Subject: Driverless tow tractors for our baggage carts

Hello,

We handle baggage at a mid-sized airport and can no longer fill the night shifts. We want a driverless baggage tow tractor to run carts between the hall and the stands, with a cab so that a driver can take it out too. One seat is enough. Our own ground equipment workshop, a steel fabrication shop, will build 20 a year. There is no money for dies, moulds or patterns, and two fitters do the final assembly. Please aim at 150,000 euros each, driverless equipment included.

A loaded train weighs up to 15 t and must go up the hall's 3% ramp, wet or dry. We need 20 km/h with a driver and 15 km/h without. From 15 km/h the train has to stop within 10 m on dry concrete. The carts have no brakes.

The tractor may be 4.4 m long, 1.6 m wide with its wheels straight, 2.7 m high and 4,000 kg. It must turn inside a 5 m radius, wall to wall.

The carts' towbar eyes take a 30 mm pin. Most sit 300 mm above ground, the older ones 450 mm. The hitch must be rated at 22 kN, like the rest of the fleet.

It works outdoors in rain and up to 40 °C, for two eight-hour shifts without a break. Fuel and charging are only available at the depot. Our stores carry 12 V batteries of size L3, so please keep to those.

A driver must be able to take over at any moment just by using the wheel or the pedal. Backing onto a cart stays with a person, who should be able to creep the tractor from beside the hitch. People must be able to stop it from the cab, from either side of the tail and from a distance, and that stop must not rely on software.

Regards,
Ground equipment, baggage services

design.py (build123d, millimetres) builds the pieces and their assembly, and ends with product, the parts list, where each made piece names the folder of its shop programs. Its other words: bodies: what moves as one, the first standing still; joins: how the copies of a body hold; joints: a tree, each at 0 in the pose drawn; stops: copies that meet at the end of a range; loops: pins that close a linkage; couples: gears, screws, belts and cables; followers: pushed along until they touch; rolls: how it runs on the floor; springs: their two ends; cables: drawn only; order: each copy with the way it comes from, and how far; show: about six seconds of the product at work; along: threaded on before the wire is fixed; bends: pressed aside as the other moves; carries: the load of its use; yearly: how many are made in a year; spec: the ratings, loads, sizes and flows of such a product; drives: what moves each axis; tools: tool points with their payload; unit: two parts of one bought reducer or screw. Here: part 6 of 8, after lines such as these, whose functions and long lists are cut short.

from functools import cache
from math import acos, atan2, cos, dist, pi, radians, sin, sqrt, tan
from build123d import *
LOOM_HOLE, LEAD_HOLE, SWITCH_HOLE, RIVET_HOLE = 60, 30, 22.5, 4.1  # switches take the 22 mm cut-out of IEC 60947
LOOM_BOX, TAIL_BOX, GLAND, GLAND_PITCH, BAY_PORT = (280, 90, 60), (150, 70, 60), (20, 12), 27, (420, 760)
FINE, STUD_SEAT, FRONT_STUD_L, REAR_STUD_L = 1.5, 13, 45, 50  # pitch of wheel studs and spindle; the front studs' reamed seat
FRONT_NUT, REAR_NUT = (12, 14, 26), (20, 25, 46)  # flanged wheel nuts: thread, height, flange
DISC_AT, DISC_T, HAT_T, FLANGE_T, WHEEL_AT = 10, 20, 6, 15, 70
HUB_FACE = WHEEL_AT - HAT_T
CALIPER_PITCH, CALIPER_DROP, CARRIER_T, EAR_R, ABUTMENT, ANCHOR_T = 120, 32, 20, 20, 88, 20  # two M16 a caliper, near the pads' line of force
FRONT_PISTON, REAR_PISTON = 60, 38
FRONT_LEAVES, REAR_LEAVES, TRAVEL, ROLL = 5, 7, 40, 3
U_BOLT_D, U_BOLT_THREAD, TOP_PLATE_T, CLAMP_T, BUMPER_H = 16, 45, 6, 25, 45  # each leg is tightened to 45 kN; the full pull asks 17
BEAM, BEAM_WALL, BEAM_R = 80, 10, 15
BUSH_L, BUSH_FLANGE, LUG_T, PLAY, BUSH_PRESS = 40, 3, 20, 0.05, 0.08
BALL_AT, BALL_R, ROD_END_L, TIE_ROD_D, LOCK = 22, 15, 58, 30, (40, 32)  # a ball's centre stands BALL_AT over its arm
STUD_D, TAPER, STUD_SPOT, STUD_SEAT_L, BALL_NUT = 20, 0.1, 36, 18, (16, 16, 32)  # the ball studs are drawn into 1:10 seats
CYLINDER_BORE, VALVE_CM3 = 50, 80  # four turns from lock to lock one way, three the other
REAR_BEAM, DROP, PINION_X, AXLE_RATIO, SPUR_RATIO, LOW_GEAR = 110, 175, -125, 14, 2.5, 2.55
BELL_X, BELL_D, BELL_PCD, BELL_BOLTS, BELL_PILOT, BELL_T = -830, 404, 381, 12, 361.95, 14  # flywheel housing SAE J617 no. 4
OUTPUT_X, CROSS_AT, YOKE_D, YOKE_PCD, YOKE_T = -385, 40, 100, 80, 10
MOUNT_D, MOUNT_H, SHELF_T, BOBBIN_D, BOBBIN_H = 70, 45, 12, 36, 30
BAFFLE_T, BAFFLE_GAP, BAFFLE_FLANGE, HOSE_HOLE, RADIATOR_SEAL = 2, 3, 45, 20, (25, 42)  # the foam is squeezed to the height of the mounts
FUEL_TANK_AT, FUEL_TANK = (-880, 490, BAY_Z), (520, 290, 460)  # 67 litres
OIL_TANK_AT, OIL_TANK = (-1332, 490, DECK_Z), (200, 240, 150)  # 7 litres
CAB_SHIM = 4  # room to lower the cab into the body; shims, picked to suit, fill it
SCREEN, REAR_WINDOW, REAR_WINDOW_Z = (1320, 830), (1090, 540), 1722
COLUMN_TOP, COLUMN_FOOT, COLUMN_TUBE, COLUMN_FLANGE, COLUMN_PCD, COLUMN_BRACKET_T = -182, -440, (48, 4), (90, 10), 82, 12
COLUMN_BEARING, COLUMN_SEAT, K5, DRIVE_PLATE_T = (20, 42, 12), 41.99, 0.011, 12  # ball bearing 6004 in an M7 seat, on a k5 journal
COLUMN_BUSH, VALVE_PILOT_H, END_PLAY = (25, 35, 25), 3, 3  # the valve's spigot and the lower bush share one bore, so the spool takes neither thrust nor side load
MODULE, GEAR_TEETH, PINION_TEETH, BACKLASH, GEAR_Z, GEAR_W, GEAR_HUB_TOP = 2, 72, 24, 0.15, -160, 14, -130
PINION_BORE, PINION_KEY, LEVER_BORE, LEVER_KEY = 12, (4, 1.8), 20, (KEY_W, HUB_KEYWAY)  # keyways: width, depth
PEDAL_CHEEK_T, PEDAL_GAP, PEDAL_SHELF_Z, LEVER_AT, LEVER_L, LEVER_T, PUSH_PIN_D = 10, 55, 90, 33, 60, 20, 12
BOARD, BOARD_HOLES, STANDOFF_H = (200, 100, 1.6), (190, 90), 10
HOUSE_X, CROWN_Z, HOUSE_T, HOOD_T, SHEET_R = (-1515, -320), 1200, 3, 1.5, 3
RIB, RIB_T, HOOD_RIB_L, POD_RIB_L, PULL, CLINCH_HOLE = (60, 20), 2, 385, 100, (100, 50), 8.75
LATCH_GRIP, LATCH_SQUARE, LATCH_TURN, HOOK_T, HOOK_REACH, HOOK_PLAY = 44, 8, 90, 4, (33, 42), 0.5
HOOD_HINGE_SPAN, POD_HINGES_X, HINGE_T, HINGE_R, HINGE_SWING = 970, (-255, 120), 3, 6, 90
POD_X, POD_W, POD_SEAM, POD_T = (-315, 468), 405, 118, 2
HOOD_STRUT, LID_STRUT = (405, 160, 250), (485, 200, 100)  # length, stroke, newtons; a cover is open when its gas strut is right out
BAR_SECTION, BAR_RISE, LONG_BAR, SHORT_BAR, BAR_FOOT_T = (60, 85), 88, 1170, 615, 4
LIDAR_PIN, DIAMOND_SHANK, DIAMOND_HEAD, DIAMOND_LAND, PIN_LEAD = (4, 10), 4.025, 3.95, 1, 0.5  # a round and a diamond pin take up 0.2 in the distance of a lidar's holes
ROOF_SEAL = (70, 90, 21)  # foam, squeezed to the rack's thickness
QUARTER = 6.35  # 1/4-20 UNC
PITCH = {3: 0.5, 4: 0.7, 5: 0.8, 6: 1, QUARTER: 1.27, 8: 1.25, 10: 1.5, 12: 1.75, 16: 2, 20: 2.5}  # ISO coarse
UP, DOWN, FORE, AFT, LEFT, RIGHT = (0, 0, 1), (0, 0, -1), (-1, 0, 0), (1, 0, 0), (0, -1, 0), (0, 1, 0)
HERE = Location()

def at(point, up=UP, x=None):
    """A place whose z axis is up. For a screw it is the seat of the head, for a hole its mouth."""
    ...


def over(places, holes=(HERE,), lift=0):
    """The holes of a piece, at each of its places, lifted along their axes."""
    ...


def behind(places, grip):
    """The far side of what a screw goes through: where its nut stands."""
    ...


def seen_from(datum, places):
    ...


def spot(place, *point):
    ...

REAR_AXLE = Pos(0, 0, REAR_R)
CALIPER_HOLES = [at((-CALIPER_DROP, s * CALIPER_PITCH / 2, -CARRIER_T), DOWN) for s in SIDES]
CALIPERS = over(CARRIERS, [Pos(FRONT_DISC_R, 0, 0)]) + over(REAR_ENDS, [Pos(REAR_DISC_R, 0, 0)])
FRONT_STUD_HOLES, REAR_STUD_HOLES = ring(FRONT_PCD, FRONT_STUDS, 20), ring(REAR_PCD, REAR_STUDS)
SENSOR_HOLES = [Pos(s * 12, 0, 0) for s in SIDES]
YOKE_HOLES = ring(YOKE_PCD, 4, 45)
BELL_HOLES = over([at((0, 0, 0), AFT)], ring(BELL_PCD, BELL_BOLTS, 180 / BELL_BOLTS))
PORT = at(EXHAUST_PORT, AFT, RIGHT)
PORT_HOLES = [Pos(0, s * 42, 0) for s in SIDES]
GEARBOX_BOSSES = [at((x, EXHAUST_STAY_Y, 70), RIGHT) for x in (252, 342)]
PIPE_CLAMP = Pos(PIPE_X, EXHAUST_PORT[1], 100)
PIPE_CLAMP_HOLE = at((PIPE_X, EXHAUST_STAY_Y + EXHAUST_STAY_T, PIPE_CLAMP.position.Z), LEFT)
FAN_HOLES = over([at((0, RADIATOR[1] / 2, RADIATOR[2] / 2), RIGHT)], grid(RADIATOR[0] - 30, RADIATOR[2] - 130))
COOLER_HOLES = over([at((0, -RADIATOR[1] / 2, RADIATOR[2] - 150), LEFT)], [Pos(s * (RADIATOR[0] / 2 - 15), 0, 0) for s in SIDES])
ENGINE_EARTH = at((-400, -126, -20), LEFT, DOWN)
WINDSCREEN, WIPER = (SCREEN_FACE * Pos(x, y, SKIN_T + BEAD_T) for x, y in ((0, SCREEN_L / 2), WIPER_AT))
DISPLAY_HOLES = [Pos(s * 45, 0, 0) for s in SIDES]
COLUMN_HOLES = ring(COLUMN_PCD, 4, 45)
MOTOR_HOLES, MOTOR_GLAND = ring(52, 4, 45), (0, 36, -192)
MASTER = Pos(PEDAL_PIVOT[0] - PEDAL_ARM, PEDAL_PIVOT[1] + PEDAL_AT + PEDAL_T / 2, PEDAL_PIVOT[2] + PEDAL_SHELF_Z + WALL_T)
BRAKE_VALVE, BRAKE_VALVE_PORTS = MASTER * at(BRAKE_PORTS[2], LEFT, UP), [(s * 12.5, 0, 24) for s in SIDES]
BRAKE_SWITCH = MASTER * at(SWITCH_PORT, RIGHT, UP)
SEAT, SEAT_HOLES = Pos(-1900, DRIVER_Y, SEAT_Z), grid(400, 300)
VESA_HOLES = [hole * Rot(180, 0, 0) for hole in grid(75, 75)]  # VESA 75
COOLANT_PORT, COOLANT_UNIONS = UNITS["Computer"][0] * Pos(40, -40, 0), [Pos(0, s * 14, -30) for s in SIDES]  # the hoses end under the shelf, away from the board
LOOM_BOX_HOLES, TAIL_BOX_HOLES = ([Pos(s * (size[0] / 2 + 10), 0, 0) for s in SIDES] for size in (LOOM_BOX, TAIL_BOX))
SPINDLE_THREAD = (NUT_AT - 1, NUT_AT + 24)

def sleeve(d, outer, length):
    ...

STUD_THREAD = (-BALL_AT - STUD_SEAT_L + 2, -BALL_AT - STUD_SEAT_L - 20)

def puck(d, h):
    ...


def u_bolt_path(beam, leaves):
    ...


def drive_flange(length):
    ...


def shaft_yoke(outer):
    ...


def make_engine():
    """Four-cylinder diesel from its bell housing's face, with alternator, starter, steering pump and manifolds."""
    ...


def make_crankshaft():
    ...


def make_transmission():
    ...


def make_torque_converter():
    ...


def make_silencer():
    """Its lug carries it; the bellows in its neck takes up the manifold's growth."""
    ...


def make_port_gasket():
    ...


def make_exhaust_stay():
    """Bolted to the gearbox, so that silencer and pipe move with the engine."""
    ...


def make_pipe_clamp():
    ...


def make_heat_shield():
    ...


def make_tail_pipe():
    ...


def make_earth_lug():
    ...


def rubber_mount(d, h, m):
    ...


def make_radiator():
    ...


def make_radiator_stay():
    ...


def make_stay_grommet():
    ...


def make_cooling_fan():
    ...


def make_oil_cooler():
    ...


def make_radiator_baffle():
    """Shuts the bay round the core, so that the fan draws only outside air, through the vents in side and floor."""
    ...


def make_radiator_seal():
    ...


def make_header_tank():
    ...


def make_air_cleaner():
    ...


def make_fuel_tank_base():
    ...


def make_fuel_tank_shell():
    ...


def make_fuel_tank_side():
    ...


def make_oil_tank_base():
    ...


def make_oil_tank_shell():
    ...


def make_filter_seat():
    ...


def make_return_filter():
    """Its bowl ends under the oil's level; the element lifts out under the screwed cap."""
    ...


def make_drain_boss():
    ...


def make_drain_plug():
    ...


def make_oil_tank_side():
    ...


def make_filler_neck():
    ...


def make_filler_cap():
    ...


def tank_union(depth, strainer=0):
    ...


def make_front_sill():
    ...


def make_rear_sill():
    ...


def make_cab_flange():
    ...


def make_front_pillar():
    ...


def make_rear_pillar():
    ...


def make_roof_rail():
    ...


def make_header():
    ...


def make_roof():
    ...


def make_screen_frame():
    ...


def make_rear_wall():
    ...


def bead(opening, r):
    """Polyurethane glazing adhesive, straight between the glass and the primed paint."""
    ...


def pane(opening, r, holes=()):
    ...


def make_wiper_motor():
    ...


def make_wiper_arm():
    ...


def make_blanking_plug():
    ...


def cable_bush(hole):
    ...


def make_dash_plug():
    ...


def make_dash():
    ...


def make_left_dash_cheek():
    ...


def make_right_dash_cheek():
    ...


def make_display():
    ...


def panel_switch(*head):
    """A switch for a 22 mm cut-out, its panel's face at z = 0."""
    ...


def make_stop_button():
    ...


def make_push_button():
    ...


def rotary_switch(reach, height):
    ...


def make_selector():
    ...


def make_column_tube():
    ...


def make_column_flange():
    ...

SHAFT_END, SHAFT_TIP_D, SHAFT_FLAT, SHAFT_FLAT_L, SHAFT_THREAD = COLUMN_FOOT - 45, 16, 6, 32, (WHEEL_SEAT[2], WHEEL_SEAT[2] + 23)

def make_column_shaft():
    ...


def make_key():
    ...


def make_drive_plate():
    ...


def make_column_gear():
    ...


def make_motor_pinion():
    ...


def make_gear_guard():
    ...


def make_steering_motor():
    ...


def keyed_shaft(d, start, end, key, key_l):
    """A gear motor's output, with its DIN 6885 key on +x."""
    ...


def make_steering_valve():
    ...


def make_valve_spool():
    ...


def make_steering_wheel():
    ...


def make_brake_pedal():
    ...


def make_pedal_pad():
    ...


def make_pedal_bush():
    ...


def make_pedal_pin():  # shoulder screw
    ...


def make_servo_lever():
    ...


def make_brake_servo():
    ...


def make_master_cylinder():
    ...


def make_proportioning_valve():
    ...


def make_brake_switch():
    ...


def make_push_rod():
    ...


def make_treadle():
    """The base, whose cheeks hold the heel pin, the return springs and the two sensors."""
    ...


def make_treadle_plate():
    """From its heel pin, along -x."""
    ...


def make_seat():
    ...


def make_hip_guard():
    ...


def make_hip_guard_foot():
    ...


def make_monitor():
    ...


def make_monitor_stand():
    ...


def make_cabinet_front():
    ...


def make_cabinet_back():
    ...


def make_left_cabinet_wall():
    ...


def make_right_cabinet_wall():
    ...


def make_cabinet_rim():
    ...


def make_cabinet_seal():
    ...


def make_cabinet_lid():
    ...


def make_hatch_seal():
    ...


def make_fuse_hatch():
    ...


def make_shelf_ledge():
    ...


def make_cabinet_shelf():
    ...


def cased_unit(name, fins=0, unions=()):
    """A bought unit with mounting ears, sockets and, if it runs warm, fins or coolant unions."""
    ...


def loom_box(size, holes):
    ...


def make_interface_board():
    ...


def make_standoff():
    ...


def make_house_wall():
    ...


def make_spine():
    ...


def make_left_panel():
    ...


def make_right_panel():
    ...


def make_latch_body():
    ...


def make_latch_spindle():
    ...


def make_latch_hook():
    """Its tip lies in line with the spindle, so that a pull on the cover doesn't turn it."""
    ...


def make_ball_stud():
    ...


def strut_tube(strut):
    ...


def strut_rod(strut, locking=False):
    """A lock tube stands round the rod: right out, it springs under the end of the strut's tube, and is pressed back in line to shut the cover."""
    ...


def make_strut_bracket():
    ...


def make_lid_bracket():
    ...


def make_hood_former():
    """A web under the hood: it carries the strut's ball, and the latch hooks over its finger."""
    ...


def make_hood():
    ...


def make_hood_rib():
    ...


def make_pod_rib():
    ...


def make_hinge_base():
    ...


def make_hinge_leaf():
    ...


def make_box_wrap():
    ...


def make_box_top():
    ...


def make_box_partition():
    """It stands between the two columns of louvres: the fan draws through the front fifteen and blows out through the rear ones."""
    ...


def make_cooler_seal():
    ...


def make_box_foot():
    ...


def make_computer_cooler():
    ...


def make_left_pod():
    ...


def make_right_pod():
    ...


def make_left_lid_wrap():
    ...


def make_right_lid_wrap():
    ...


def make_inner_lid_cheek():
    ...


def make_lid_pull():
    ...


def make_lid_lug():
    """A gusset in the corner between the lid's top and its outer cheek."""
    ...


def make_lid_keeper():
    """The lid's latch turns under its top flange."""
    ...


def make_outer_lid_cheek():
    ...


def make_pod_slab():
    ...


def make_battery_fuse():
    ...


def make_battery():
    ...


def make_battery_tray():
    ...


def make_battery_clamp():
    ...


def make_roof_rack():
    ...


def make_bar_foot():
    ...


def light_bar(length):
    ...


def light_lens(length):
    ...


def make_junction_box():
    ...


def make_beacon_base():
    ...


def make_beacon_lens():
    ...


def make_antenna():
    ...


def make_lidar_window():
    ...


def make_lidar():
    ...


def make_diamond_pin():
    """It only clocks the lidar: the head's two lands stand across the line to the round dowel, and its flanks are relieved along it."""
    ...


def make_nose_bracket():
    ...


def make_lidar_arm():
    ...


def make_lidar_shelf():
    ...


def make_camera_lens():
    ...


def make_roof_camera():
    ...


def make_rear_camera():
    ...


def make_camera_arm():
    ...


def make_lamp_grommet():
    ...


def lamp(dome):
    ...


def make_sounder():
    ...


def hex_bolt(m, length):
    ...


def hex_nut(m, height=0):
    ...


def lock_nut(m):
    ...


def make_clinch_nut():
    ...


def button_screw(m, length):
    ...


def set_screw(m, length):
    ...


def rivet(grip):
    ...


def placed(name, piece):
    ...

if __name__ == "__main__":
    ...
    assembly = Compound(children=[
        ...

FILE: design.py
        *placed("Slip yoke", shaft_yoke(True)),  # Slip yoke
        *placed("Stub yoke", shaft_yoke(False)),  # Stub yoke
        *placed("Yoke bolt", hex_bolt(10, 20)),  # Yoke bolt
        *placed("Engine", make_engine()),  # Engine
        *placed("Crankshaft", make_crankshaft()),  # Crankshaft
        *placed("Transmission", make_transmission()),  # Transmission
        *placed("Torque converter", make_torque_converter()),  # Torque converter
        *placed("Output flange", drive_flange(OUTPUT_X - BELL_X - 260)),  # Output flange
        *placed("Bell bolt", hex_bolt(10, 35)),  # Bell bolt
        *placed("Earth lug", make_earth_lug()),  # Earth lug
        *placed("Earth washer", sleeve(10.5, 20, 2)),  # Earth washer
        *placed("Earth bolt", hex_bolt(10, 20)),  # Earth bolt
        *placed("Engine mount", rubber_mount(MOUNT_D, MOUNT_H, 12)),  # Engine mount
        *placed("Mount lower bolt", hex_bolt(12, 25)),  # Mount lower bolt
        *placed("Mount upper bolt", hex_bolt(12, 25)),  # Mount upper bolt
        *placed("Silencer", make_silencer()),  # Silencer
        *placed("Silencer bolt", hex_bolt(8, 25)),  # Silencer bolt
        *placed("Tail pipe", make_tail_pipe()),  # Tail pipe
        *placed("Port gasket", make_port_gasket()),  # Port gasket
        *placed("Exhaust stay", make_exhaust_stay()),  # Exhaust stay
        *placed("Exhaust stay bolt", hex_bolt(10, 25)),  # Exhaust stay bolt
        *placed("Pipe clamp", make_pipe_clamp()),  # Pipe clamp
        *placed("Exhaust bolt", hex_bolt(8, 16)),  # Exhaust bolt
        *placed("Heat shield", make_heat_shield()),  # Heat shield
        *placed("Shield bolt", hex_bolt(8, 12)),  # Shield bolt
        *placed("Radiator", make_radiator()),  # Radiator
        *placed("Cooling fan", make_cooling_fan()),  # Cooling fan
        *placed("Oil cooler", make_oil_cooler()),  # Oil cooler
        *placed("Radiator screw", button_screw(6, 16)),  # Radiator screw
        *placed("Radiator mount", rubber_mount(BOBBIN_D, BOBBIN_H, 8)),  # Radiator mount
        *placed("Radiator lower bolt", hex_bolt(8, 20)),  # Radiator lower bolt
        *placed("Radiator upper bolt", hex_bolt(8, 16)),  # Radiator upper bolt
        *placed("Radiator stay", make_radiator_stay()),  # Radiator stay
        *placed("Stay grommet", make_stay_grommet()),  # Stay grommet
        *placed("Stay bolt", hex_bolt(8, 16)),  # Stay bolt
        *placed("Radiator seal", make_radiator_seal()),  # Radiator seal
        *placed("Radiator baffle", make_radiator_baffle()),  # Radiator baffle
        *placed("Baffle bolt", hex_bolt(8, 12)),  # Baffle bolt
        *placed("Hose grommet", cable_bush(HOSE_HOLE)),  # Hose grommet
        *placed("Header tank", make_header_tank()),  # Header tank
        *placed("Header tank bolt", hex_bolt(8, 16)),  # Header tank bolt
        *placed("Air cleaner", make_air_cleaner()),  # Air cleaner
        *placed("Air cleaner bolt", hex_bolt(8, 16)),  # Air cleaner bolt
        *placed("Fuel tank base", make_fuel_tank_base()),  # Fuel tank base
        *placed("Fuel tank shell", make_fuel_tank_shell()),  # Fuel tank shell
        *placed("Fuel tank side", make_fuel_tank_side()),  # Fuel tank side
        *placed("Oil tank base", make_oil_tank_base()),  # Oil tank base
        *placed("Oil tank shell", make_oil_tank_shell()),  # Oil tank shell
        *placed("Oil tank side", make_oil_tank_side()),  # Oil tank side
        *placed("Filler neck", make_filler_neck()),  # Filler neck
        *placed("Filler cap", make_filler_cap()),  # Filler cap
        *placed("Fuel pickup", tank_union(FUEL_TANK[2] - 20)),  # Fuel pickup
        *placed("Oil pickup", tank_union(OIL_TANK[2] - 20, strainer=60)),  # Oil pickup
        *placed("Filter seat", make_filter_seat()),  # Filter seat
        *placed("Return filter", make_return_filter()),  # Return filter
        *placed("Filter bolt", hex_bolt(8, 16)),  # Filter bolt
        *placed("Drain boss", make_drain_boss()),  # Drain boss
        *placed("Drain plug", make_drain_plug()),  # Drain plug
        *placed("Tank bolt", hex_bolt(8, 16)),  # Tank bolt
        *placed("Front sill", make_front_sill()),  # Front sill
        *placed("Rear sill", make_rear_sill()),  # Rear sill
        *placed("Cab flange", make_cab_flange()),  # Cab flange
        *placed("Front pillar", make_front_pillar()),  # Front pillar
        *placed("Rear pillar", make_rear_pillar()),  # Rear pillar
        *placed("Roof rail", make_roof_rail()),  # Roof rail
        *placed("Header", make_header()),  # Header
        *placed("Roof", make_roof()),  # Roof
        *placed("Screen frame", make_screen_frame()),  # Screen frame
        *placed("Rear wall", make_rear_wall()),  # Rear wall
        *placed("Screen bead", bead(SCREEN, 30)),  # Screen bead
        *placed("Windscreen", pane(SCREEN, 30, seen_from(WINDSCREEN, [WIPER]))),  # Windscreen
        *placed("Window bead", bead(REAR_WINDOW, 15)),  # Window bead
        *placed("Rear window", pane(REAR_WINDOW, 15)),  # Rear window
        *placed("Wiper motor", make_wiper_motor()),  # Wiper motor
        *placed("Wiper spindle", puck(8, 59.95)),  # Wiper spindle
        *placed("Wiper nut", sleeve(22, 30, 7)),  # Wiper nut
        *placed("Wiper arm", make_wiper_arm()),  # Wiper arm
        *placed("Blanking plug", make_blanking_plug()),  # Blanking plug
        *placed("Front cab screw", button_screw(10, 25)),  # Front cab screw
        *placed("Rear cab screw", button_screw(10, 30)),  # Rear cab screw
        *placed("Cab shim", sleeve(10.5, 30, CAB_SHIM)),  # Cab shim
        *placed("Dash", make_dash()),  # Dash
        *placed("Left dash cheek", make_left_dash_cheek()),  # Left dash cheek
        *placed("Right dash cheek", make_right_dash_cheek()),  # Right dash cheek
        *placed("Dash screw", button_screw(8, 12)),  # Dash screw
        *placed("Dash plug", make_dash_plug()),  # Dash plug
        *placed("Dash blank", make_blanking_plug()),  # Dash blank
        *placed("Display", make_display()),  # Display
        *placed("Display screw", button_screw(5, 10)),  # Display screw
        *placed("Stop button", make_stop_button()),  # Stop button
        *placed("Selector", make_selector()),  # Selector
        *placed("Key switch", rotary_switch(13, 38)),  # Key switch
        *placed("Parking switch", make_stop_button()),  # Parking switch
        *placed("Rotary switch", rotary_switch(15, 26)),  # Rotary switch
        *placed("Horn button", panel_switch((15, 8), (11, 8), (10, 13), (0, 14))),  # Horn button
        *placed("Inching button", make_push_button()),  # Inching button
        *placed("Isolator", rotary_switch(28, 36)),  # Isolator
        *placed("Switch nut", sleeve(22, 30, 7)),  # Switch nut
        *placed("Column tube", make_column_tube()),  # Column tube
        *placed("Column flange", make_column_flange()),  # Column flange
        *placed("Column bush", sleeve(COLUMN_BUSH[0] + 0.1, COLUMN_BUSH[1] + BUSH_PRESS, COLUMN_BUSH[2])),  # Column bush
        *placed("Steering valve", make_steering_valve()),  # Steering valve
        *placed("Valve spool", make_valve_spool()),  # Valve spool
        *placed("Column foot bolt", hex_bolt(8, 35)),  # Column foot bolt
        *placed("Column shaft", make_column_shaft()),  # Column shaft
        *placed("Drive plate", make_drive_plate()),  # Drive plate
        *placed("Drive plate bolt", hex_bolt(8, 20)),  # Drive plate bolt
        *placed("Column bearing inner", sleeve(COLUMN_BEARING[0], 27, COLUMN_BEARING[2])),  # Column bearing inner
        *placed("Column bearing outer", sleeve(27.1, *COLUMN_BEARING[1:])),  # Column bearing outer
        *placed("Bearing washer", sleeve(6.4, 18, 1.6)),  # Bearing washer
        *placed("Bearing screw", button_screw(6, 12)),  # Bearing screw
        *placed("Key", make_key()),  # Key
        *placed("Column gear", make_column_gear()),  # Column gear
        *placed("Gear screw", set_screw(5, 8)),  # Gear screw
        *placed("Steering motor", make_steering_motor()),  # Steering motor
        *placed("Steering motor shaft", keyed_shaft(PINION_BORE, COLUMN_TOP - 39.95, GEAR_HUB_TOP, PINION_KEY, 28)),  # Steering motor shaft
        *placed("Motor screw", button_screw(5, 20)),  # Motor screw
        *placed("Motor pinion", make_motor_pinion()),  # Motor pinion
        *placed("Pinion screw", set_screw(5, 8)),  # Pinion screw
        *placed("Gear guard", make_gear_guard()),  # Gear guard
        *placed("Guard screw", button_screw(4, 12)),  # Guard screw
        *placed("Steering wheel", make_steering_wheel()),  # Steering wheel
        *placed("Wheel washer", sleeve(13, 35, 5)),  # Wheel washer
        *placed("Wheel nut", lock_nut(12)),  # Wheel nut
        *placed("Brake pedal", make_brake_pedal()),  # Brake pedal
        *placed("Pedal pad", make_pedal_pad()),  # Pedal pad
        *placed("Pedal bush", make_pedal_bush()),  # Pedal bush
        *placed("Pedal pin", make_pedal_pin()),  # Pedal pin
        *placed("Pedal nut", hex_nut(12, 6)),  # Pedal nut
        *placed("Brake servo", make_brake_servo()),  # Brake servo
        *placed("Brake servo shaft", keyed_shaft(LEVER_BORE, -PEDAL_GAP - 54.95, -LEVER_AT, LEVER_KEY, LEVER_T)),  # Brake servo shaft
        *placed("Servo bolt", hex_bolt(8, 16)),  # Servo bolt
        *placed("Servo lever", make_servo_lever()),  # Servo lever
        *placed("Lever screw", set_screw(6, 12)),  # Lever screw
        *placed("Push pin", puck(PUSH_PIN_D + 0.02, 50)),  # Push pin
        *placed("Master cylinder", make_master_cylinder()),  # Master cylinder
        *placed("Push rod", make_push_rod()),  # Push rod
        *placed("Proportioning valve", make_proportioning_valve()),  # Proportioning valve
        *placed("Brake switch", make_brake_switch()),  # Brake switch
        *placed("Master bolt", hex_bolt(8, 20)),  # Master bolt
        *placed("Treadle", make_treadle()),  # Treadle
        *placed("Treadle plate", make_treadle_plate()),  # Treadle plate
        *placed("Treadle bolt", hex_bolt(8, 16)),  # Treadle bolt
        *placed("Seat", make_seat()),  # Seat
        *placed("Seat bolt", hex_bolt(8, 25)),  # Seat bolt
        *placed("Hip guard", make_hip_guard()),  # Hip guard
        *placed("Hip guard foot", make_hip_guard_foot()),  # Hip guard foot
        *placed("Hip guard screw", button_screw(8, 16)),  # Hip guard screw
        *placed("Monitor stand", make_monitor_stand()),  # Monitor stand
        *placed("Monitor", make_monitor()),  # Monitor
        *placed("Monitor screw", button_screw(4, 12)),  # Monitor screw
        *placed("Stand bolt", hex_bolt(8, 16)),  # Stand bolt
        *placed("Cabinet front", make_cabinet_front()),  # Cabinet front
        *placed("Cabinet back", make_cabinet_back()),  # Cabinet back
        *placed("Cabinet bolt", hex_bolt(8, 12)),  # Cabinet bolt
        *placed("Cabinet shelf", make_cabinet_shelf()),  # Cabinet shelf
        *placed("Left cabinet wall", make_left_cabinet_wall()),  # Left cabinet wall
        *placed("Right cabinet wall", make_right_cabinet_wall()),  # Right cabinet wall
        *placed("Shelf ledge", make_shelf_ledge()),  # Shelf ledge
        *placed("Cabinet rim", make_cabinet_rim()),  # Cabinet rim
        *placed("Cabinet seal", make_cabinet_seal()),  # Cabinet seal
        *placed("Cabinet lid", make_cabinet_lid()),  # Cabinet lid
        *placed("Hatch nut", make_clinch_nut()),  # Hatch nut
        *placed("Hatch seal", make_hatch_seal()),  # Hatch seal
        *placed("Fuse hatch", make_fuse_hatch()),  # Fuse hatch
        *placed("Hatch screw", button_screw(6, 12)),  # Hatch screw
        *placed("Cabinet screw", button_screw(5, 12)),  # Cabinet screw
        *placed("Computer", cased_unit("Computer", unions=over([COOLANT_PORT], COOLANT_UNIONS))),  # Computer
        *placed("Network switch", cased_unit("Network switch")),  # Network switch
        *placed("Safety relay", cased_unit("Safety relay")),  # Safety relay
        *placed("Motor controller", cased_unit("Motor controller", 10)),  # Motor controller
        *placed("Power unit", cased_unit("Power unit", 20)),  # Power unit
        *placed("Fuse box", cased_unit("Fuse box")),  # Fuse box
        *placed("Inertial unit", cased_unit("Inertial unit")),  # Inertial unit
        *placed("Shelf unit screw", button_screw(5, 8)),  # Shelf unit screw
        *placed("Floor unit screw", button_screw(5, 12)),  # Floor unit screw
        *placed("Standoff", make_standoff()),  # Standoff
        *placed("Interface board", make_interface_board()),  # Interface board
        *placed("Board screw", button_screw(3, 6)),  # Board screw
        *placed("Cable bush", cable_bush(LOOM_HOLE)),  # Cable bush
        *placed("Lead grommet", cable_bush(LEAD_HOLE)),  # Lead grommet
        *placed("Loom box", loom_box(LOOM_BOX, LOOM_BOX_HOLES)),  # Loom box
        *placed("Tail box", loom_box(TAIL_BOX, TAIL_BOX_HOLES)),  # Tail box
        *placed("Loom box screw", button_screw(6, 12)),  # Loom box screw
        *placed("House wall", make_house_wall()),  # House wall
        *placed("Spine", make_spine()),  # Spine
        *placed("Spine nut", make_clinch_nut()),  # Spine nut
        *placed("House bolt", hex_bolt(8, 16)),  # House bolt
        *placed("Left panel", make_left_panel()),  # Left panel
        *placed("Right panel", make_right_panel()),  # Right panel
        *placed("Panel bolt", hex_bolt(8, 16)),  # Panel bolt
        *placed("Latch body", make_latch_body()),  # Latch body
        *placed("Latch spindle", make_latch_spindle()),  # Latch spindle
        *placed("Latch nut", sleeve(22, 30, 7)),  # Latch nut
        *placed("Latch hook", make_latch_hook()),  # Latch hook
        *placed("Latch screw", button_screw(6, 10)),  # Latch screw
        *placed("Strut bracket", make_strut_bracket()),  # Strut bracket
        *placed("Lid bracket", make_lid_bracket()),  # Lid bracket
        *placed("Strut bracket bolt", hex_bolt(8, 16)),  # Strut bracket bolt
        *placed("Ball stud", make_ball_stud()),  # Ball stud
        *placed("Strut rod", strut_rod(HOOD_STRUT, locking=True)),  # Strut rod
        *placed("Strut tube", strut_tube(HOOD_STRUT)),  # Strut tube
        *placed("Lid ball stud", make_ball_stud()),  # Lid ball stud
        *placed("Lid strut rod", strut_rod(LID_STRUT)),  # Lid strut rod
        *placed("Lid strut tube", strut_tube(LID_STRUT)),  # Lid strut tube
        *placed("Hood former", make_hood_former()),  # Hood former
        *placed("Hood", make_hood()),  # Hood
        *placed("Hood rib", make_hood_rib()),  # Hood rib
        *placed("Hinge base", make_hinge_base()),  # Hinge base
        *placed("Hinge leaf", make_hinge_leaf()),  # Hinge leaf
        *placed("Spine rivet", rivet(HINGE_T + HOUSE_T)),  # Spine rivet
        *placed("Hood rivet", rivet(HINGE_T + HOOD_T + RIB_T)),  # Hood rivet
        *placed("Pod rivet", rivet(HINGE_T + POD_T + RIB_T)),  # Pod rivet
        *placed("Lid rivet", rivet(HINGE_T + POD_T + RIB_T)),  # Lid rivet
        *placed("Box wrap", make_box_wrap()),  # Box wrap
        *placed("Box top", make_box_top()),  # Box top
        *placed("Box foot", make_box_foot()),  # Box foot
        *placed("Box partition", make_box_partition()),  # Box partition
        *placed("Cooler seal", make_cooler_seal()),  # Cooler seal
        *placed("Box screw", button_screw(6, 12)),  # Box screw
        *placed("Computer cooler", make_computer_cooler()),  # Computer cooler
        *placed("Cooler screw", button_screw(6, 12)),  # Cooler screw
        *placed("Left pod", make_left_pod()),  # Left pod
        *placed("Right pod", make_right_pod()),  # Right pod
        *placed("Pod bolt", hex_bolt(8, 12)),  # Pod bolt
        *placed("Left lid wrap", make_left_lid_wrap()),  # Left lid wrap
        *placed("Right lid wrap", make_right_lid_wrap()),  # Right lid wrap
        *placed("Inner lid cheek", make_inner_lid_cheek()),  # Inner lid cheek
        *placed("Outer lid cheek", make_outer_lid_cheek()),  # Outer lid cheek
        *placed("Pod rib", make_pod_rib()),  # Pod rib
        *placed("Lid pull", make_lid_pull()),  # Lid pull
        *placed("Pull rivet", rivet(2 * POD_T)),  # Pull rivet
        *placed("Lid lug", make_lid_lug()),  # Lid lug
        *placed("Lid keeper", make_lid_keeper()),  # Lid keeper
        *placed("Keeper bolt", hex_bolt(8, 16)),  # Keeper bolt
        *placed("Pod slab", make_pod_slab()),  # Pod slab
        *placed("Pod slab bolt", hex_bolt(12, 65)),  # Pod slab bolt
        *placed("Battery tray", make_battery_tray()),  # Battery tray
        *placed("Battery", make_battery()),  # Battery
        *placed("Battery clamp", make_battery_clamp()),  # Battery clamp
        *placed("Clamp bolt", hex_bolt(8, 70)),  # Clamp bolt
        *placed("Main fuse", make_battery_fuse()),  # Main fuse
        *placed("Kit fuse", make_battery_fuse()),  # Kit fuse
        *placed("Roof rack", make_roof_rack()),  # Roof rack
        *placed("Rack bolt", hex_bolt(8, 16)),  # Rack bolt
        *placed("Roof seal", sleeve(*ROOF_SEAL)),  # Roof seal
        *placed("Bar foot", make_bar_foot()),  # Bar foot
        *placed("Bar foot screw", button_screw(8, 16)),  # Bar foot screw
        *placed("Long light bar", light_bar(LONG_BAR)),  # Long light bar
        *placed("Long lens", light_lens(LONG_BAR)),  # Long lens
        *placed("Short light bar", light_bar(SHORT_BAR)),  # Short light bar
        *placed("Short lens", light_lens(SHORT_BAR)),  # Short lens
        *placed("Bar end screw", button_screw(8, 16)),  # Bar end screw
        *placed("Junction box", make_junction_box()),  # Junction box
        *placed("Antenna", make_antenna()),  # Antenna
        *placed("Roof unit screw", button_screw(6, 16)),  # Roof unit screw
        *placed("Beacon base", make_beacon_base()),  # Beacon base
        *placed("Beacon lens", make_beacon_lens()),  # Beacon lens
        *placed("Beacon screw", button_screw(4, 12)),  # Beacon screw
        *placed("Lidar", make_lidar()),  # Lidar
        *placed("Lidar window", make_lidar_window()),  # Lidar window
        *placed("Lidar dowel", puck(*LIDAR_PIN)),  # Lidar dowel
        *placed("Diamond pin", make_diamond_pin()),  # Diamond pin
        *placed("Lidar screw", button_screw(QUARTER, 12.7)),  # Lidar screw
        *placed("Lidar arm", make_lidar_arm()),  # Lidar arm
        *placed("Lidar arm bolt", hex_bolt(8, 16)),  # Lidar arm bolt
        *placed("Lidar shelf", make_lidar_shelf()),  # Lidar shelf
        *placed("Lidar shelf screw", button_screw(6, 12)),  # Lidar shelf screw
        *placed("Nose bracket", make_nose_bracket()),  # Nose bracket
        *placed("Nose bracket bolt", hex_bolt(8, 16)),  # Nose bracket bolt
        *placed("Roof camera", make_roof_camera()),  # Roof camera
        *placed("Camera lens", make_camera_lens()),  # Camera lens
        *placed("Rear camera", make_rear_camera()),  # Rear camera
        *placed("Roof camera screw", button_screw(4, 22)),  # Roof camera screw
        *placed("Camera arm", make_camera_arm()),  # Camera arm
        *placed("Rear camera screw", button_screw(4, 12)),  # Rear camera screw
        *placed("Camera arm bolt", hex_bolt(8, 20)),  # Camera arm bolt
        *placed("Lamp grommet", make_lamp_grommet()),  # Lamp grommet
        *placed("Tail lamp", lamp(12)),  # Tail lamp
        *placed("Reversing lamp", lamp(12)),  # Reversing lamp
        *placed("Headlamp", lamp(2)),  # Headlamp
        *placed("Horn", make_sounder()),  # Horn
        *placed("Reversing alarm", make_sounder()),  # Reversing alarm
    ])

# ---------------------------------------------------------------- the product
S235, S355, DC01, C45, CRMO = "mild steel S235", "structural steel S355", "steel DC01", "steel C45", "alloy steel 42CrMo4"
DX51D, STAINLESS, BRONZE, AL6061, EPDM = "galvanised steel DX51D", "stainless steel 304", "phosphor bronze", "aluminium 6061-T6", "rubber EPDM"
WHITE, BLACK, PLASTIC, RUBBER, TYRE, GREEN = "white paint", "black paint", "black plastic", "black rubber", "#2c2c2c rubber", "#50f070 plastic"
ENGINE = "four-cylinder diesel engine, 43 kW, 190 N m, with starter, 220 A alternator and steering pump, fuel filter, lift pump and 12 V fuel shut-off valve"
GEARBOX = "two-speed powershift gearbox with torque converter, 2.55 and 1.096, 12 V solenoids for forward, reverse, high gear and brake release"
AXLE = "drive axle, double reducer 14:1 with differential, speed sensor and spring-applied parking brake"
PROP_SHAFT = "propeller shaft with two universal joints and slip spline, 260 long"
CYLINDER = "hydraulic steering cylinder 50 / 25 x 165"
BALL_JOINT = "steering ball joint with boot, ball 30, tempered stud with 1:10 taper 20 and M16 x 1.5, shank M16"
STEERING_UNIT = f"hydrostatic steering valve, {VALVE_CM3} cm3, open centre, with 70 bar relief"
STEERING_MOTOR = "planetary gear motor with encoder, torque sensor and electromagnetic clutch, 12 V 240 W, 9.5 N m at 180 rpm"
BRAKE_SERVO = "planetary gear motor with encoder, 12 V 150 W, 80 N m at 10 rpm"
WIPER_MOTOR = "self-parking wiper gear motor for mounting through glass, 12 V 25 W, 3 N m"
MASTER_UNIT = "tandem master cylinder, 25 mm, with open-centre hydraulic booster, return spring and pressure sensor"
TREADLE_UNIT = "electronic accelerator treadle with two tracks and two return springs, 20 degrees, 5 V"
FRONT_SPRING, REAR_SPRING = "leaf spring 760 x 60, five leaves, 375 N/mm, with bushes and U-bolt pad", "leaf spring 760 x 60, seven leaves, 525 N/mm, with bushes and U-bolt pad"
FRONT_WHEEL, REAR_WHEEL = "steel wheel 5 on 139.7 with tyre 620 x 180, 1100 kg", "steel wheel 6 on 222.25 with tyre 740 x 220, 1400 kg"
LIDAR, CAMERA = "32-channel lidar, 103 x 87, PoE 48 V 10 W", "camera in a weatherproof housing, PoE 48 V 5 W"
HINGE = "butt hinge 60 mm"
STRUT, DAMPED_STRUT = (f"gas strut {newtons} N, {length} long, {stroke} stroke, {kind}, with ball sockets and studs"
                       for (length, stroke, newtons), kind in ((HOOD_STRUT, "damped, with lock tube"), (LID_STRUT, "oil-damped to 0.1 m/s over its whole stroke")))
LATCH = "quarter-turn latch 22 mm with detents, slotted insert, 44 grip"
LONG_LIGHT, SHORT_LIGHT, BEACON = "LED light bar 1170 mm, 12 V 40 W", "LED light bar 615 mm, 12 V 20 W", "amber LED beacon, 12 V 15 W"
SWITCH_THREAD = [{"male": True, "d": 22, "pitch": 1.5, "from": [0, 0, 0], "to": [0, 0, -16]}]


def made(material, finish, **more):
    return {"material": material, "finish": finish, **more}


def bought(name, finish, grams, **more):
    return {"bought": name, "finish": finish, "grams": grams, **more}


def standard(name, finish=None):
    return {"bought": name, **({"finish": finish} if finish else {})}


def male(m, start, end, place=HERE, pitch=None):
    return {"male": True, "d": m, "pitch": pitch or PITCH[m], "from": spot(place, 0, 0, start), "to": spot(place, 0, 0, end)}


def tapped(places, m, depth, pitch=None):
    return [{**male(m, 0, -depth, place, pitch), "male": False} for place in places]


def u_threads(beam, leaves):
    return [male(U_BOLT_D, 0, U_BOLT_THREAD, Pos(x, 0, z)) for x, z in u_bolt_path(beam, leaves)[::3]]


RING_NUT = bought("ring nut M22 x 1.5", PLASTIC, 4, threads=tapped([Pos(0, 0, 7)], 22, 7, FINE))


PIECES = {
    # frame
    "Side plate": made(S235, WHITE),
    "Cab side": made(S235, WHITE),
    "Skirt": made(S235, WHITE),
    "Front bumper": made(S235, WHITE),
    "Nose plate": made(S235, WHITE),
    "Nose guard": made(S235, WHITE),
    "Tail plate": made(S235, WHITE),
    "Frame rail": made(S235, WHITE),
    "Cab floor": made(S235, WHITE),
    "Bulkhead": made(S235, WHITE),
    "Waist rail": made(S235, WHITE),
    "Left deck": made(S235, WHITE),
    "Right deck": made(S235, WHITE),
    "Bay wall": made(S235, WHITE),
    "Left bay floor": made(S235, WHITE),
    "Right bay floor": made(S235, WHITE),
    "Trough floor": made(S235, WHITE),
    "Mount shelf": made(S235, WHITE),
    "Hanger block": made(S235, WHITE),
    "Hanger cheek": made(S235, WHITE),
    "Column bracket": made(S355, WHITE),
    "Pivot cheek": made(S235, WHITE),
    "Servo cheek": made(S235, WHITE),
    "Master shelf": made(S235, WHITE),
    "Ballast slab": made(S235, BLACK),
    "Ballast bolt": standard("ISO4017 M20x190"),
    # hitch
    "Hitch flange": made(S235, WHITE),
    "Hitch box": made(S355, WHITE),
    "Hitch end": made(S355, WHITE),
    "Hitch box bolt": standard("ISO4017 M16x50", WHITE),
    "Jaw back": made(S355, BLACK),
    "Bottom jaw": made(S355, BLACK),
    "Jaw": made(S355, BLACK),
    "Jaw post": made(S235, BLACK),
    "Jaw bolt": standard("ISO4017 M20x45", "blackened steel"),
    "Hitch pin": made(CRMO, "blackened steel"),
    "Pin handle": made(S235, "blackened steel"),
    "Hitch clip": bought("spring cotter clip DIN 11024, 4 mm", "zinc steel", 18, material="spring steel", flexible=True),
    # steer axle
    "Axle beam": made(S355, BLACK),
    "Kingpin boss": made(S355, BLACK),
    "Cylinder lug": made(S355, BLACK),
    "Spring perch": made(S355, BLACK),
    "Kingpin bush": made(BRONZE, "bronze"),
    "Kingpin seal": bought("face lip seal 55 x 65 x 4", RUBBER, 4, material="rubber NBR"),
    "Carrier": made(S355, BLACK),
    "Upper lug": made(S355, BLACK),
    "Left steering arm": made(S355, BLACK),
    "Right steering arm": made(S355, BLACK),
    "Kingpin": made(CRMO, "steel"),
    "Kingpin lock": bought("spring pin ISO 8752 8 x 70", "blackened steel", 16),
    "Kingpin shim": bought("hardened thrust washer AS 2542, 25 x 42 x 1", "steel", 7),
    "Grease nipple": bought("grease nipple DIN 71412 A M6", "zinc steel", 3, threads=[male(6, 0, -6)]),
    "Spindle": made(CRMO, "blackened steel", threads=[male(20, *SPINDLE_THREAD, pitch=FINE)]),
    "Spindle bolt": standard("ISO4017 M10x25"),
    "Front hub": made(S355, "dark grey paint"),
    "Inner bearing cone": bought("taper roller bearing 30208", "steel", 285),
    "Inner bearing cup": bought("taper roller bearing 30208", "steel", 140),
    "Outer bearing cone": bought("taper roller bearing 30205", "steel", 100),
    "Outer bearing cup": bought("taper roller bearing 30205", "steel", 55),
    "Hub seal": bought("rotary shaft seal 52 x 80 x 8", RUBBER, 32, material="rubber NBR"),
    "Spindle washer": standard("ISO7089 M20"),
    "Spindle nut": bought("castle nut DIN 979 M20 x 1.5", "zinc steel", 45, threads=tapped([Pos(0, 0, 10)], 20, 10, FINE)),
    "Spindle lock": bought("spring pin ISO 8752 4 x 36", "blackened steel", 2),
    "Grease cap": bought("grease cap 52 mm", "dark grey paint", 60),
    "Front stud": bought("knurled wheel stud M12 x 1.5 x 45, class 10.9", "blackened steel", 52, threads=[male(12, -FLANGE_T, -FRONT_STUD_L, pitch=FINE)]),

    "Rod end ball": bought(BALL_JOINT, "steel", 220, threads=[male(16, *STUD_THREAD, pitch=FINE)]),
    "Rod end": bought(BALL_JOINT, "zinc steel", 260, threads=[male(16, 27, ROD_END_L + 14)]),
    "Rod end nut": standard("ISO4032 M16"),
    "Ball nut": bought("all-metal lock nut with flange, DIN 6927, M16 x 1.5, class 10", "zinc steel", 48, threads=tapped([Pos(0, 0, BALL_NUT[1])], *BALL_NUT[:2], FINE)),
    "Tie rod": made(S355, BLACK),
    "Cylinder barrel": bought(CYLINDER, BLACK, 4800, threads=tapped([at((0, 0, 0), DOWN)], 16, 32)),
    "Cylinder rod": bought(CYLINDER, "chrome", 1500, threads=tapped([at((0, 0, 0), DOWN)], 16, 32)),
    "Sensor magnet": standard("MAGNET 6x3"),
    "Sensor bracket": made(DC01, BLACK),
    "Sensor bracket screw": standard("ISO7380 M6x10"),
    "Angle sensor": bought("absolute Hall angle sensor, 12 V 0.3 W, CAN", PLASTIC, 40, threads=tapped(SENSOR_HOLES, 4, 9)),
    "Angle sensor screw": standard("ISO7380 M4x10"),
    # springs
    "Front spring": bought(FRONT_SPRING, BLACK, 5000, material="spring steel"),
    "Front leaf pack": bought(FRONT_SPRING, BLACK, 9200, material="spring steel"),
    "Rear spring": bought(REAR_SPRING, BLACK, 5000, material="spring steel"),
    "Rear leaf pack": bought(REAR_SPRING, BLACK, 13900, material="spring steel"),
    "Front U-bolt": made(CRMO, "zinc steel", threads=u_threads(BEAM, FRONT_LEAVES)),
    "Rear U-bolt": made(CRMO, "zinc steel", threads=u_threads(REAR_BEAM, REAR_LEAVES)),
    "Front clamp plate": made(S355, BLACK),
    "Rear clamp plate": made(S355, BLACK),
    "U-bolt nut": standard("ISO7040 M16"),
    "Shackle plate": made(S355, BLACK),
    "Shackle bush": bought("rubber-metal bush 16 x 40, sleeves 81 and 77 long", "steel", 380),
    "Hanger shim": bought("hardened shim washer 17 x 30 x 1.5", "steel", 6),
    "Hanger bolt": standard("ISO4017 M16x140"),
    "Hanger nut": standard("ISO7040 M16"),
    "Shackle bolt": standard("ISO4017 M16x100"),
    "Shackle nut": standard("ISO7040 M16"),
    "Bump stop": bought("rubber buffer 32 x 45 with M8 stud", RUBBER, 60, material="rubber NR", threads=[male(8, 0, -14)]),
    # brakes and wheels
    "Front disc": bought("vented brake disc 264 x 20, 5 on 139.7", "dark grey paint", 5500),
    "Rear disc": bought("vented brake disc 364 x 20, 6 on 222.25", "dark grey paint", 9000),
    "Caliper": bought(f"sliding brake caliper with anchor and pads, {FRONT_PISTON} mm piston", "dark grey paint", 5200),
    "Rear caliper": bought(f"sliding brake caliper with anchor and pads, {REAR_PISTON} mm piston", "dark grey paint", 4400),
    "Caliper bolt": standard("ISO4762 M16x40"),
    "Front rim": bought(FRONT_WHEEL, WHITE, 9000),
    "Front tyre": bought(FRONT_WHEEL, TYRE, 11000, material="rubber NR"),
    "Front wheel nut": bought("flanged wheel nut M12 x 1.5, class 10", "blackened steel", 26, threads=tapped([Pos(0, 0, FRONT_NUT[1])], *FRONT_NUT[:2], FINE)),
    "Rear rim": bought(REAR_WHEEL, WHITE, 26000),
    "Rear tyre": bought(REAR_WHEEL, TYRE, 24000, material="rubber NR"),
    "Rear wheel nut": bought("wheel nut with pressure plate, DIN 74361 H, M20 x 1.5", "blackened steel", 135, threads=tapped([Pos(0, 0, REAR_NUT[1])], *REAR_NUT[:2], FINE)),
    # drive line
    "Drive axle": bought(AXLE, BLACK, 160000, threads=tapped(seen_from(REAR_AXLE, over(CALIPERS[2:], CALIPER_HOLES)), 16, CARRIER_T)),
    "Rear hub": bought(AXLE, "dark grey paint", 32000, threads=[male(20, HUB_FACE + 8, HUB_FACE + REAR_STUD_L, hole, FINE) for hole in REAR_STUD_HOLES]),
    "Axle pinion": bought(AXLE, "steel", 6000, threads=tapped(YOKE_HOLES, 10, 14)),
    "Bevel shaft": bought(AXLE, "steel", 12000),
    "Crown wheel": bought(AXLE, "steel", 18000),
    "Flange yoke": bought(PROP_SHAFT, BLACK, 900),
    "Cross": bought(PROP_SHAFT, "steel", 350),
    "Slip yoke": bought(PROP_SHAFT, BLACK, 1400),
    "Stub yoke": bought(PROP_SHAFT, BLACK, 900),
    "Yoke bolt": standard("ISO4017 M10x20"),
    "Engine": bought(ENGINE, "grey paint", 215000, threads=tapped(BELL_HOLES, 10, 24) + tapped(over([PORT], PORT_HOLES), 8, 16) + tapped([ENGINE_EARTH], 10, 20)),
    "Crankshaft": bought(ENGINE, "steel", 45000),
    "Transmission": bought(GEARBOX, "aluminium", 95000, threads=tapped(GEARBOX_BOSSES, 10, 20)),
    "Torque converter": bought(GEARBOX, "steel", 22000),
    "Output flange": bought(GEARBOX, "steel", 4000, threads=tapped(YOKE_HOLES, 10, 14)),
    "Bell bolt": standard("ISO4017 M10x35"),
    "Earth lug": bought("crimp lug DIN 46235, 50 mm2, M10, tinned copper", "zinc steel", 35, material="copper"),
    "Earth washer": standard("ISO7089 M10"),
    "Earth bolt": standard("ISO4017 M10x20"),
    "Engine mount": bought("rubber-metal mount 70 x 45, M12", RUBBER, 350, threads=tapped([Pos(0, 0, MOUNT_H), at((0, 0, 0), DOWN)], 12, 18)),
    "Mount lower bolt": standard("ISO4017 M12x25"),
    "Mount upper bolt": standard("ISO4017 M12x25"),
    "Silencer": bought("silencer 156 x 400 with inlet bellows, mounting lug and spark arrester", "stainless steel", 5800, material=STAINLESS),
    "Silencer bolt": standard("ISO4017 M8x25"),
    "Tail pipe": made(STAINLESS, "stainless steel"),
    "Port gasket": bought("exhaust flange gasket, steel and graphite, 1.5 mm", "steel", 30),
    "Exhaust stay": made(S235, "zinc steel"),
    "Exhaust stay bolt": standard("ISO4017 M10x25"),
    "Pipe clamp": bought("stainless pipe clamp 45 mm with M8 boss", "stainless steel", 95, threads=tapped(seen_from(PIPE_CLAMP, [PIPE_CLAMP_HOLE]), 8, 11)),
    "Exhaust bolt": standard("ISO4017 M8x16"),
    "Heat shield": made(DX51D, "zinc steel"),
    "Shield bolt": standard("ISO4017 M8x12"),
    "Radiator": bought("radiator 540 x 560, 45 kW", BLACK, 14000, threads=tapped(FAN_HOLES + COOLER_HOLES, 6, 16)),
    "Cooling fan": bought("brushless fan 400 mm with shroud and speed control, 12 V 850 W, 3,400 m3/h at 380 Pa", PLASTIC, 4300),
    "Oil cooler": bought("transmission oil cooler 460 x 160", BLACK, 2500),
    "Radiator screw": standard("ISO7380 M6x16"),
    "Radiator mount": bought("rubber-metal mount 36 x 30, M8", RUBBER, 70, threads=tapped([Pos(0, 0, BOBBIN_H), at((0, 0, 0), DOWN)], 8, 12)),
    "Radiator lower bolt": standard("ISO4017 M8x20"),
    "Radiator upper bolt": standard("ISO4017 M8x16"),
    "Radiator stay": made(S235, BLACK),
    "Stay grommet": bought("radiator grommet 16 x 30", RUBBER, 12, material="rubber EPDM"),
    "Stay bolt": standard("ISO4017 M8x16"),
    "Radiator seal": bought("self-adhesive strip, closed-cell EPDM foam, 25 x 42 x 540", RUBBER, 70, material="foam"),
    "Radiator baffle": made(DC01, BLACK),
    "Baffle bolt": standard("ISO4017 M8x12"),
    "Hose grommet": bought("rubber grommet 20 mm", RUBBER, 3, material="rubber NBR"),
    "Header tank": bought("coolant header tank, 3 litres, with 1 bar pressure cap", "white plastic", 700),
    "Header tank bolt": standard("ISO4017 M8x16"),
    "Air cleaner": bought("dry air cleaner, 7 inch", PLASTIC, 2400),
    "Air cleaner bolt": standard("ISO4017 M8x16"),
    "Fuel tank base": made(S235, BLACK),
    "Fuel tank shell": made(DC01, BLACK),
    "Fuel tank side": made(DC01, BLACK),
    "Oil tank base": made(S235, BLACK),
    "Oil tank shell": made(DC01, BLACK),
    "Oil tank side": made(DC01, BLACK),
    "Filler neck": made(S235, BLACK),
    "Filler cap": bought("vented push-in filler cap 54 mm", "yellow plastic", 80, material="rubber NBR"),
    "Fuel pickup": bought("fuel pickup and return with level sender, 12 V, in a push-in NBR grommet", PLASTIC, 150),
    "Oil pickup": bought("suction pipe with 125 micron strainer and push-in grommet", PLASTIC, 140),
    "Filter seat": made(S235, BLACK),
    "Return filter": bought("tank-top return filter, 10 micron, 30 l/min, with bypass and flange seal", "aluminium", 450),
    "Filter bolt": standard("ISO4017 M8x16"),
    "Drain boss": made(S235, BLACK),
    "Drain plug": bought("magnetic drain plug M12 with captive seal", "zinc steel", 35, threads=[male(12, 0, -12)]),
    "Tank bolt": standard("ISO4017 M8x16"),
    # cab
    "Front sill": made(S235, WHITE),
    "Rear sill": made(S235, WHITE),
    "Cab flange": made(S235, WHITE),
    "Front pillar": made(S235, WHITE),
    "Rear pillar": made(S235, WHITE),
    "Roof rail": made(S235, WHITE),
    "Header": made(S235, WHITE),
    "Roof": made(S235, WHITE),
    "Screen frame": made(S235, WHITE),
    "Rear wall": made(S235, WHITE),
    "Screen bead": bought("polyurethane glazing adhesive, 470 ml", RUBBER, 560),
    "Windscreen": bought("laminated safety glass 1370 x 880 x 6", "clear", 18000, material="glass"),
    "Window bead": bought("polyurethane glazing adhesive, 360 ml", RUBBER, 430),
    "Rear window": bought("toughened safety glass 1140 x 590 x 6", "clear", 10000, material="glass"),
    "Wiper motor": bought(WIPER_MOTOR, PLASTIC, 800, threads=[male(22, 0, 18, pitch=FINE)]),
    "Wiper spindle": bought(WIPER_MOTOR, "steel", 25),
    "Wiper nut": RING_NUT,
    "Wiper arm": bought("sprung wiper arm with knurled seat and 400 mm blade", PLASTIC, 220),
    "Blanking plug": bought("blanking plug 16.5 mm", PLASTIC, 2, material="LDPE"),
    "Front cab screw": standard("ISO7380 M10x25", WHITE),
    "Rear cab screw": standard("ISO7380 M10x30", WHITE),
    "Cab shim": bought("shim washer 10.5 x 30 x 4", "zinc steel", 19),
    # driver's place
    "Dash": made(DC01, WHITE),
    "Left dash cheek": made(DC01, WHITE),
    "Right dash cheek": made(DC01, WHITE),
    "Dash screw": standard("ISO7380 M8x12"),
    "Dash plug": bought("blind grommet 60 mm", RUBBER, 20, material="rubber NBR"),
    "Dash blank": bought("blanking plug 16.5 mm", PLASTIC, 2, material="LDPE"),
    "Display": bought("instrument display, 12 V 4 W, CAN", PLASTIC, 450, threads=tapped(behind(DISPLAY_HOLES, 0), 5, 12)),
    "Display screw": standard("ISO7380 M5x10"),
    "Stop button": bought("emergency stop button 22 mm, two break contacts", "red plastic", 70, threads=SWITCH_THREAD),
    "Selector": bought("forward-neutral-reverse lever switch 22 mm", PLASTIC, 220, threads=SWITCH_THREAD),
    "Key switch": bought("key switch 22 mm, 12 V 10 A", PLASTIC, 60, threads=SWITCH_THREAD),
    "Parking switch": bought("latching push-pull switch 22 mm for the parking brake, 12 V 5 A", PLASTIC, 70, threads=SWITCH_THREAD),
    "Rotary switch": bought("rotary switch 22 mm, 12 V 10 A", PLASTIC, 45, threads=SWITCH_THREAD),
    "Horn button": bought("sealed push button 22 mm, 12 V 5 A", PLASTIC, 35, threads=SWITCH_THREAD),
    "Inching button": bought("sealed push button 22 mm with bezel", "dark grey plastic", 60, threads=SWITCH_THREAD),
    "Isolator": bought("sealed battery isolator switch, IP67, 12 V 300 A", WHITE, 260, threads=SWITCH_THREAD),
    "Switch nut": RING_NUT,
    "Column tube": made(S235, BLACK),
    "Column flange": made(S235, BLACK),
    "Column bush": bought("sintered bronze bush 25 x 35 x 25", "bronze", 80),
    "Steering valve": bought(STEERING_UNIT, BLACK, 5200, threads=tapped(COLUMN_HOLES, 8, 18)),
    "Valve spool": bought(STEERING_UNIT, "steel", 250),
    "Column foot bolt": standard("ISO4017 M8x35"),
    "Column shaft": made(C45, "blackened steel", threads=[male(12, *SHAFT_THREAD)]),
    "Drive plate": made(AL6061, "black anodised aluminium"),
    "Drive plate bolt": standard("ISO4017 M8x20"),
    "Column bearing inner": standard("BEARING 6004"),
    "Column bearing outer": standard("BEARING 6004"),
    "Bearing washer": bought("wide washer ISO 7093 6", "zinc steel", 3),
    "Bearing screw": standard("ISO7380 M6x12"),
    "Key": bought("parallel key DIN 6885 A 6 x 6 x 25", "steel", 7),
    "Column gear": made(C45, "blackened steel"),
    "Gear screw": standard("ISO4026 M5x8"),
    "Steering motor": bought(STEERING_MOTOR, BLACK, 3100, threads=tapped(MOTOR_HOLES, 5, 12)),
    "Steering motor shaft": bought(STEERING_MOTOR, "steel", 80),
    "Motor screw": standard("ISO7380 M5x20"),
    "Motor pinion": made(C45, "blackened steel"),
    "Pinion screw": standard("ISO4026 M5x8"),
    "Gear guard": made("PA12", PLASTIC),
    "Guard screw": standard("ISO7380 M4x12"),
    "Steering wheel": bought("steering wheel 370 mm with spinner knob, steel hub with 1:10 taper 20 and keyway", PLASTIC, 1500),
    "Wheel washer": bought("heavy washer DIN 6340 13", "blackened steel", 32),
    "Wheel nut": standard("ISO7040 M12", "blackened steel"),
    "Brake pedal": made(S235, BLACK),
    "Pedal pad": made(S235, BLACK),
    "Pedal bush": made(BRONZE, "bronze"),
    "Pedal pin": bought("shoulder screw ISO 7379 16 x 20, M12", "blackened steel", 80, threads=[male(12, 0, -18)]),
    "Pedal nut": standard("ISO4035 M12"),
    "Brake servo": bought(BRAKE_SERVO, BLACK, 3400),
    "Brake servo shaft": bought(BRAKE_SERVO, "steel", 180),
    "Servo bolt": standard("ISO4017 M8x16"),
    "Servo lever": made(S355, BLACK),
    "Lever screw": standard("ISO4026 M6x12"),
    "Push pin": bought("hardened dowel pin ISO 8734 12 x 50", "steel", 44),
    "Master cylinder": bought(MASTER_UNIT, "aluminium", 4200, threads=tapped(seen_from(MASTER, [BRAKE_VALVE, BRAKE_SWITCH]), 10, 12, 1)),
    "Push rod": bought(MASTER_UNIT, "zinc steel", 180),
    "Master bolt": standard("ISO4017 M8x20"),
    "Proportioning valve": bought("brake proportioning valve, 45 bar knee, slope 0.3, M10 x 1, two outlets", "brass", 160, threads=[male(10, 0, -10, pitch=1)]),
    "Brake switch": bought("brake pressure switch, closes at 3 bar, M10 x 1, 12 V 5 A", "zinc steel", 40, threads=[male(10, 0, -10, pitch=1)]),
    "Treadle": bought(TREADLE_UNIT, PLASTIC, 600),
    "Treadle plate": bought(TREADLE_UNIT, PLASTIC, 300),
    "Treadle bolt": standard("ISO4017 M8x16"),
    "Seat": bought("vinyl pan seat on slide rails, with retracting lap belt", PLASTIC, 14800, threads=tapped(behind(SEAT_HOLES, 0), 8, 20)),
    "Seat bolt": standard("ISO4017 M8x25"),
    "Hip guard": made(S235, BLACK),
    "Hip guard foot": made(S235, BLACK),
    "Hip guard screw": standard("ISO7380 M8x16", "blackened steel"),
    "Monitor stand": made(S235, BLACK),
    "Monitor": bought("monitor 15.6 inch, VESA 75, 12 V 15 W", "grey plastic", 1900, threads=tapped(VESA_HOLES, 4, 10)),
    "Monitor screw": standard("ISO7380 M4x12"),
    "Stand bolt": standard("ISO4017 M8x16"),
    # cabinet
    "Cabinet front": made(DC01, WHITE),
    "Cabinet back": made(DC01, WHITE),
    "Cabinet bolt": standard("ISO4017 M8x12"),
    "Cabinet shelf": made(S235, "zinc steel"),
    "Left cabinet wall": made(DC01, WHITE),
    "Right cabinet wall": made(DC01, WHITE),
    "Shelf ledge": made(S235, WHITE),
    "Cabinet rim": made(S235, WHITE),
    "Cabinet seal": made(EPDM, RUBBER),
    "Cabinet lid": made(DC01, WHITE),
    "Hatch nut": standard("CLINCH M6"),
    "Hatch seal": made(EPDM, RUBBER),
    "Fuse hatch": made(DC01, WHITE),
    "Hatch screw": standard("ISO7380 M6x12", WHITE),
    "Cabinet screw": standard("ISO7380 M5x12", WHITE),
    "Computer": bought("liquid-cooled computer with GPU, 24 V 450 W", "dark grey paint", 11000),
    "Network switch": bought("Ethernet switch, nine ports, eight with PoE, 120 W in all, 24 V 140 W", "blue paint", 1300),
    "Safety relay": bought("two-channel safety relay with radio stop and antenna socket, four instant and one delayed contact of 8 A, 12 V 5 W", "yellow plastic", 650),
    "Motor controller": bought("two-channel motor controller with stop input and clutch output, 12 V 2 x 60 A, CAN", "aluminium", 700),
    "Power unit": bought("converter 12 V to 24 V, 800 W, with battery separator", "aluminium", 4500),
    "Fuse box": bought("fuse and relay box with earth terminal, 12 V 150 A", PLASTIC, 600),
    "Inertial unit": bought("satellite receiver with inertial unit, 12 V 4 W", "red paint", 500),
    "Shelf unit screw": standard("ISO7380 M5x8"),
    "Floor unit screw": standard("ISO7380 M5x12"),
    "Standoff": bought("hexagon spacer M3 x 10, male and female", "brass", 2, threads=[male(3, 0, -6)] + tapped([Pos(0, 0, STANDOFF_H)], 3, 7)),
    "Interface board": made("FR4", "green plastic"),
    "Board screw": standard("ISO7380 M3x6"),
    "Cable bush": bought("rubber cable bush 60 mm", RUBBER, 12, material="rubber EPDM"),
    "Lead grommet": bought("rubber cable grommet 30 mm", RUBBER, 5, material="rubber EPDM"),
    "Loom box": bought("sealed junction box with 250 A plus and earth terminal blocks and fuses to 150 A, 12 V, twenty cable glands", PLASTIC, 900),
    "Tail box": bought("sealed junction box with terminal block, 12 V 20 A, ten cable glands", PLASTIC, 340),
    "Loom box screw": standard("ISO7380 M6x12"),
    # engine house
    "House wall": made(DC01, WHITE),
    "Spine": made(DC01, WHITE),
    "Spine nut": standard("CLINCH M6"),
    "House bolt": standard("ISO4017 M8x16"),
    "Left panel": made(DC01, WHITE),
    "Right panel": made(DC01, WHITE),
    "Panel bolt": standard("ISO4017 M8x16"),
    "Latch body": bought(LATCH, "dark grey paint", 60, threads=SWITCH_THREAD),
    "Latch spindle": bought(LATCH, "dark grey paint", 40, threads=tapped([at((0, 0, 0.2 - LATCH_GRIP - HOOK_T), DOWN)], 6, 12)),
    "Latch nut": RING_NUT,
    "Latch hook": made(S235, "zinc steel"),
    "Latch screw": standard("ISO7380 M6x10"),
    "Strut bracket": made(S235, "zinc steel"),
    "Lid bracket": made(S235, "zinc steel"),
    "Strut bracket bolt": standard("ISO4017 M8x16"),
    "Ball stud": bought(STRUT, "zinc steel", 12, threads=[male(8, 0, -8)]),
    "Strut rod": bought(STRUT, "chrome", 170),
    "Strut tube": bought(STRUT, BLACK, 135),
    "Lid ball stud": bought(DAMPED_STRUT, "zinc steel", 12, threads=[male(8, 0, -8)]),
    "Lid strut rod": bought(DAMPED_STRUT, "chrome", 105),
    "Lid strut tube": bought(DAMPED_STRUT, BLACK, 170),
    "Hood former": made(S235, WHITE),
    "Hood": made(DC01, WHITE),
    "Hood rib": made(DC01, WHITE),
    "Hinge base": bought(HINGE, WHITE, 70),
    "Hinge leaf": bought(HINGE, WHITE, 65),
    "Spine rivet": standard("RIVET 4x6", WHITE),
    "Hood rivet": standard("RIVET 4x6.5", WHITE),
    "Pod rivet": standard("RIVET 4x7", WHITE),
    "Lid rivet": standard("RIVET 4x7", WHITE),
    "Box wrap": made(DC01, WHITE),
    "Box top": made(DC01, WHITE),
    "Box foot": made(DC01, WHITE),
    "Box partition": made(DC01, WHITE),
    "Cooler seal": bought("self-adhesive strip, closed-cell EPDM foam, 20 x 6 x 940", RUBBER, 15, material="foam"),
    "Box screw": standard("ISO7380 M6x12", WHITE),
    "Computer cooler": bought("liquid cooler for 1 kW, with pump and fan, 12 V 120 W", "dark grey paint", 9000),
    "Cooler screw": standard("ISO7380 M6x12"),
    # pods
    "Left pod": made(DC01, WHITE),
    "Right pod": made(DC01, WHITE),
    "Pod bolt": standard("ISO4017 M8x12"),
    "Left lid wrap": made(DC01, WHITE),
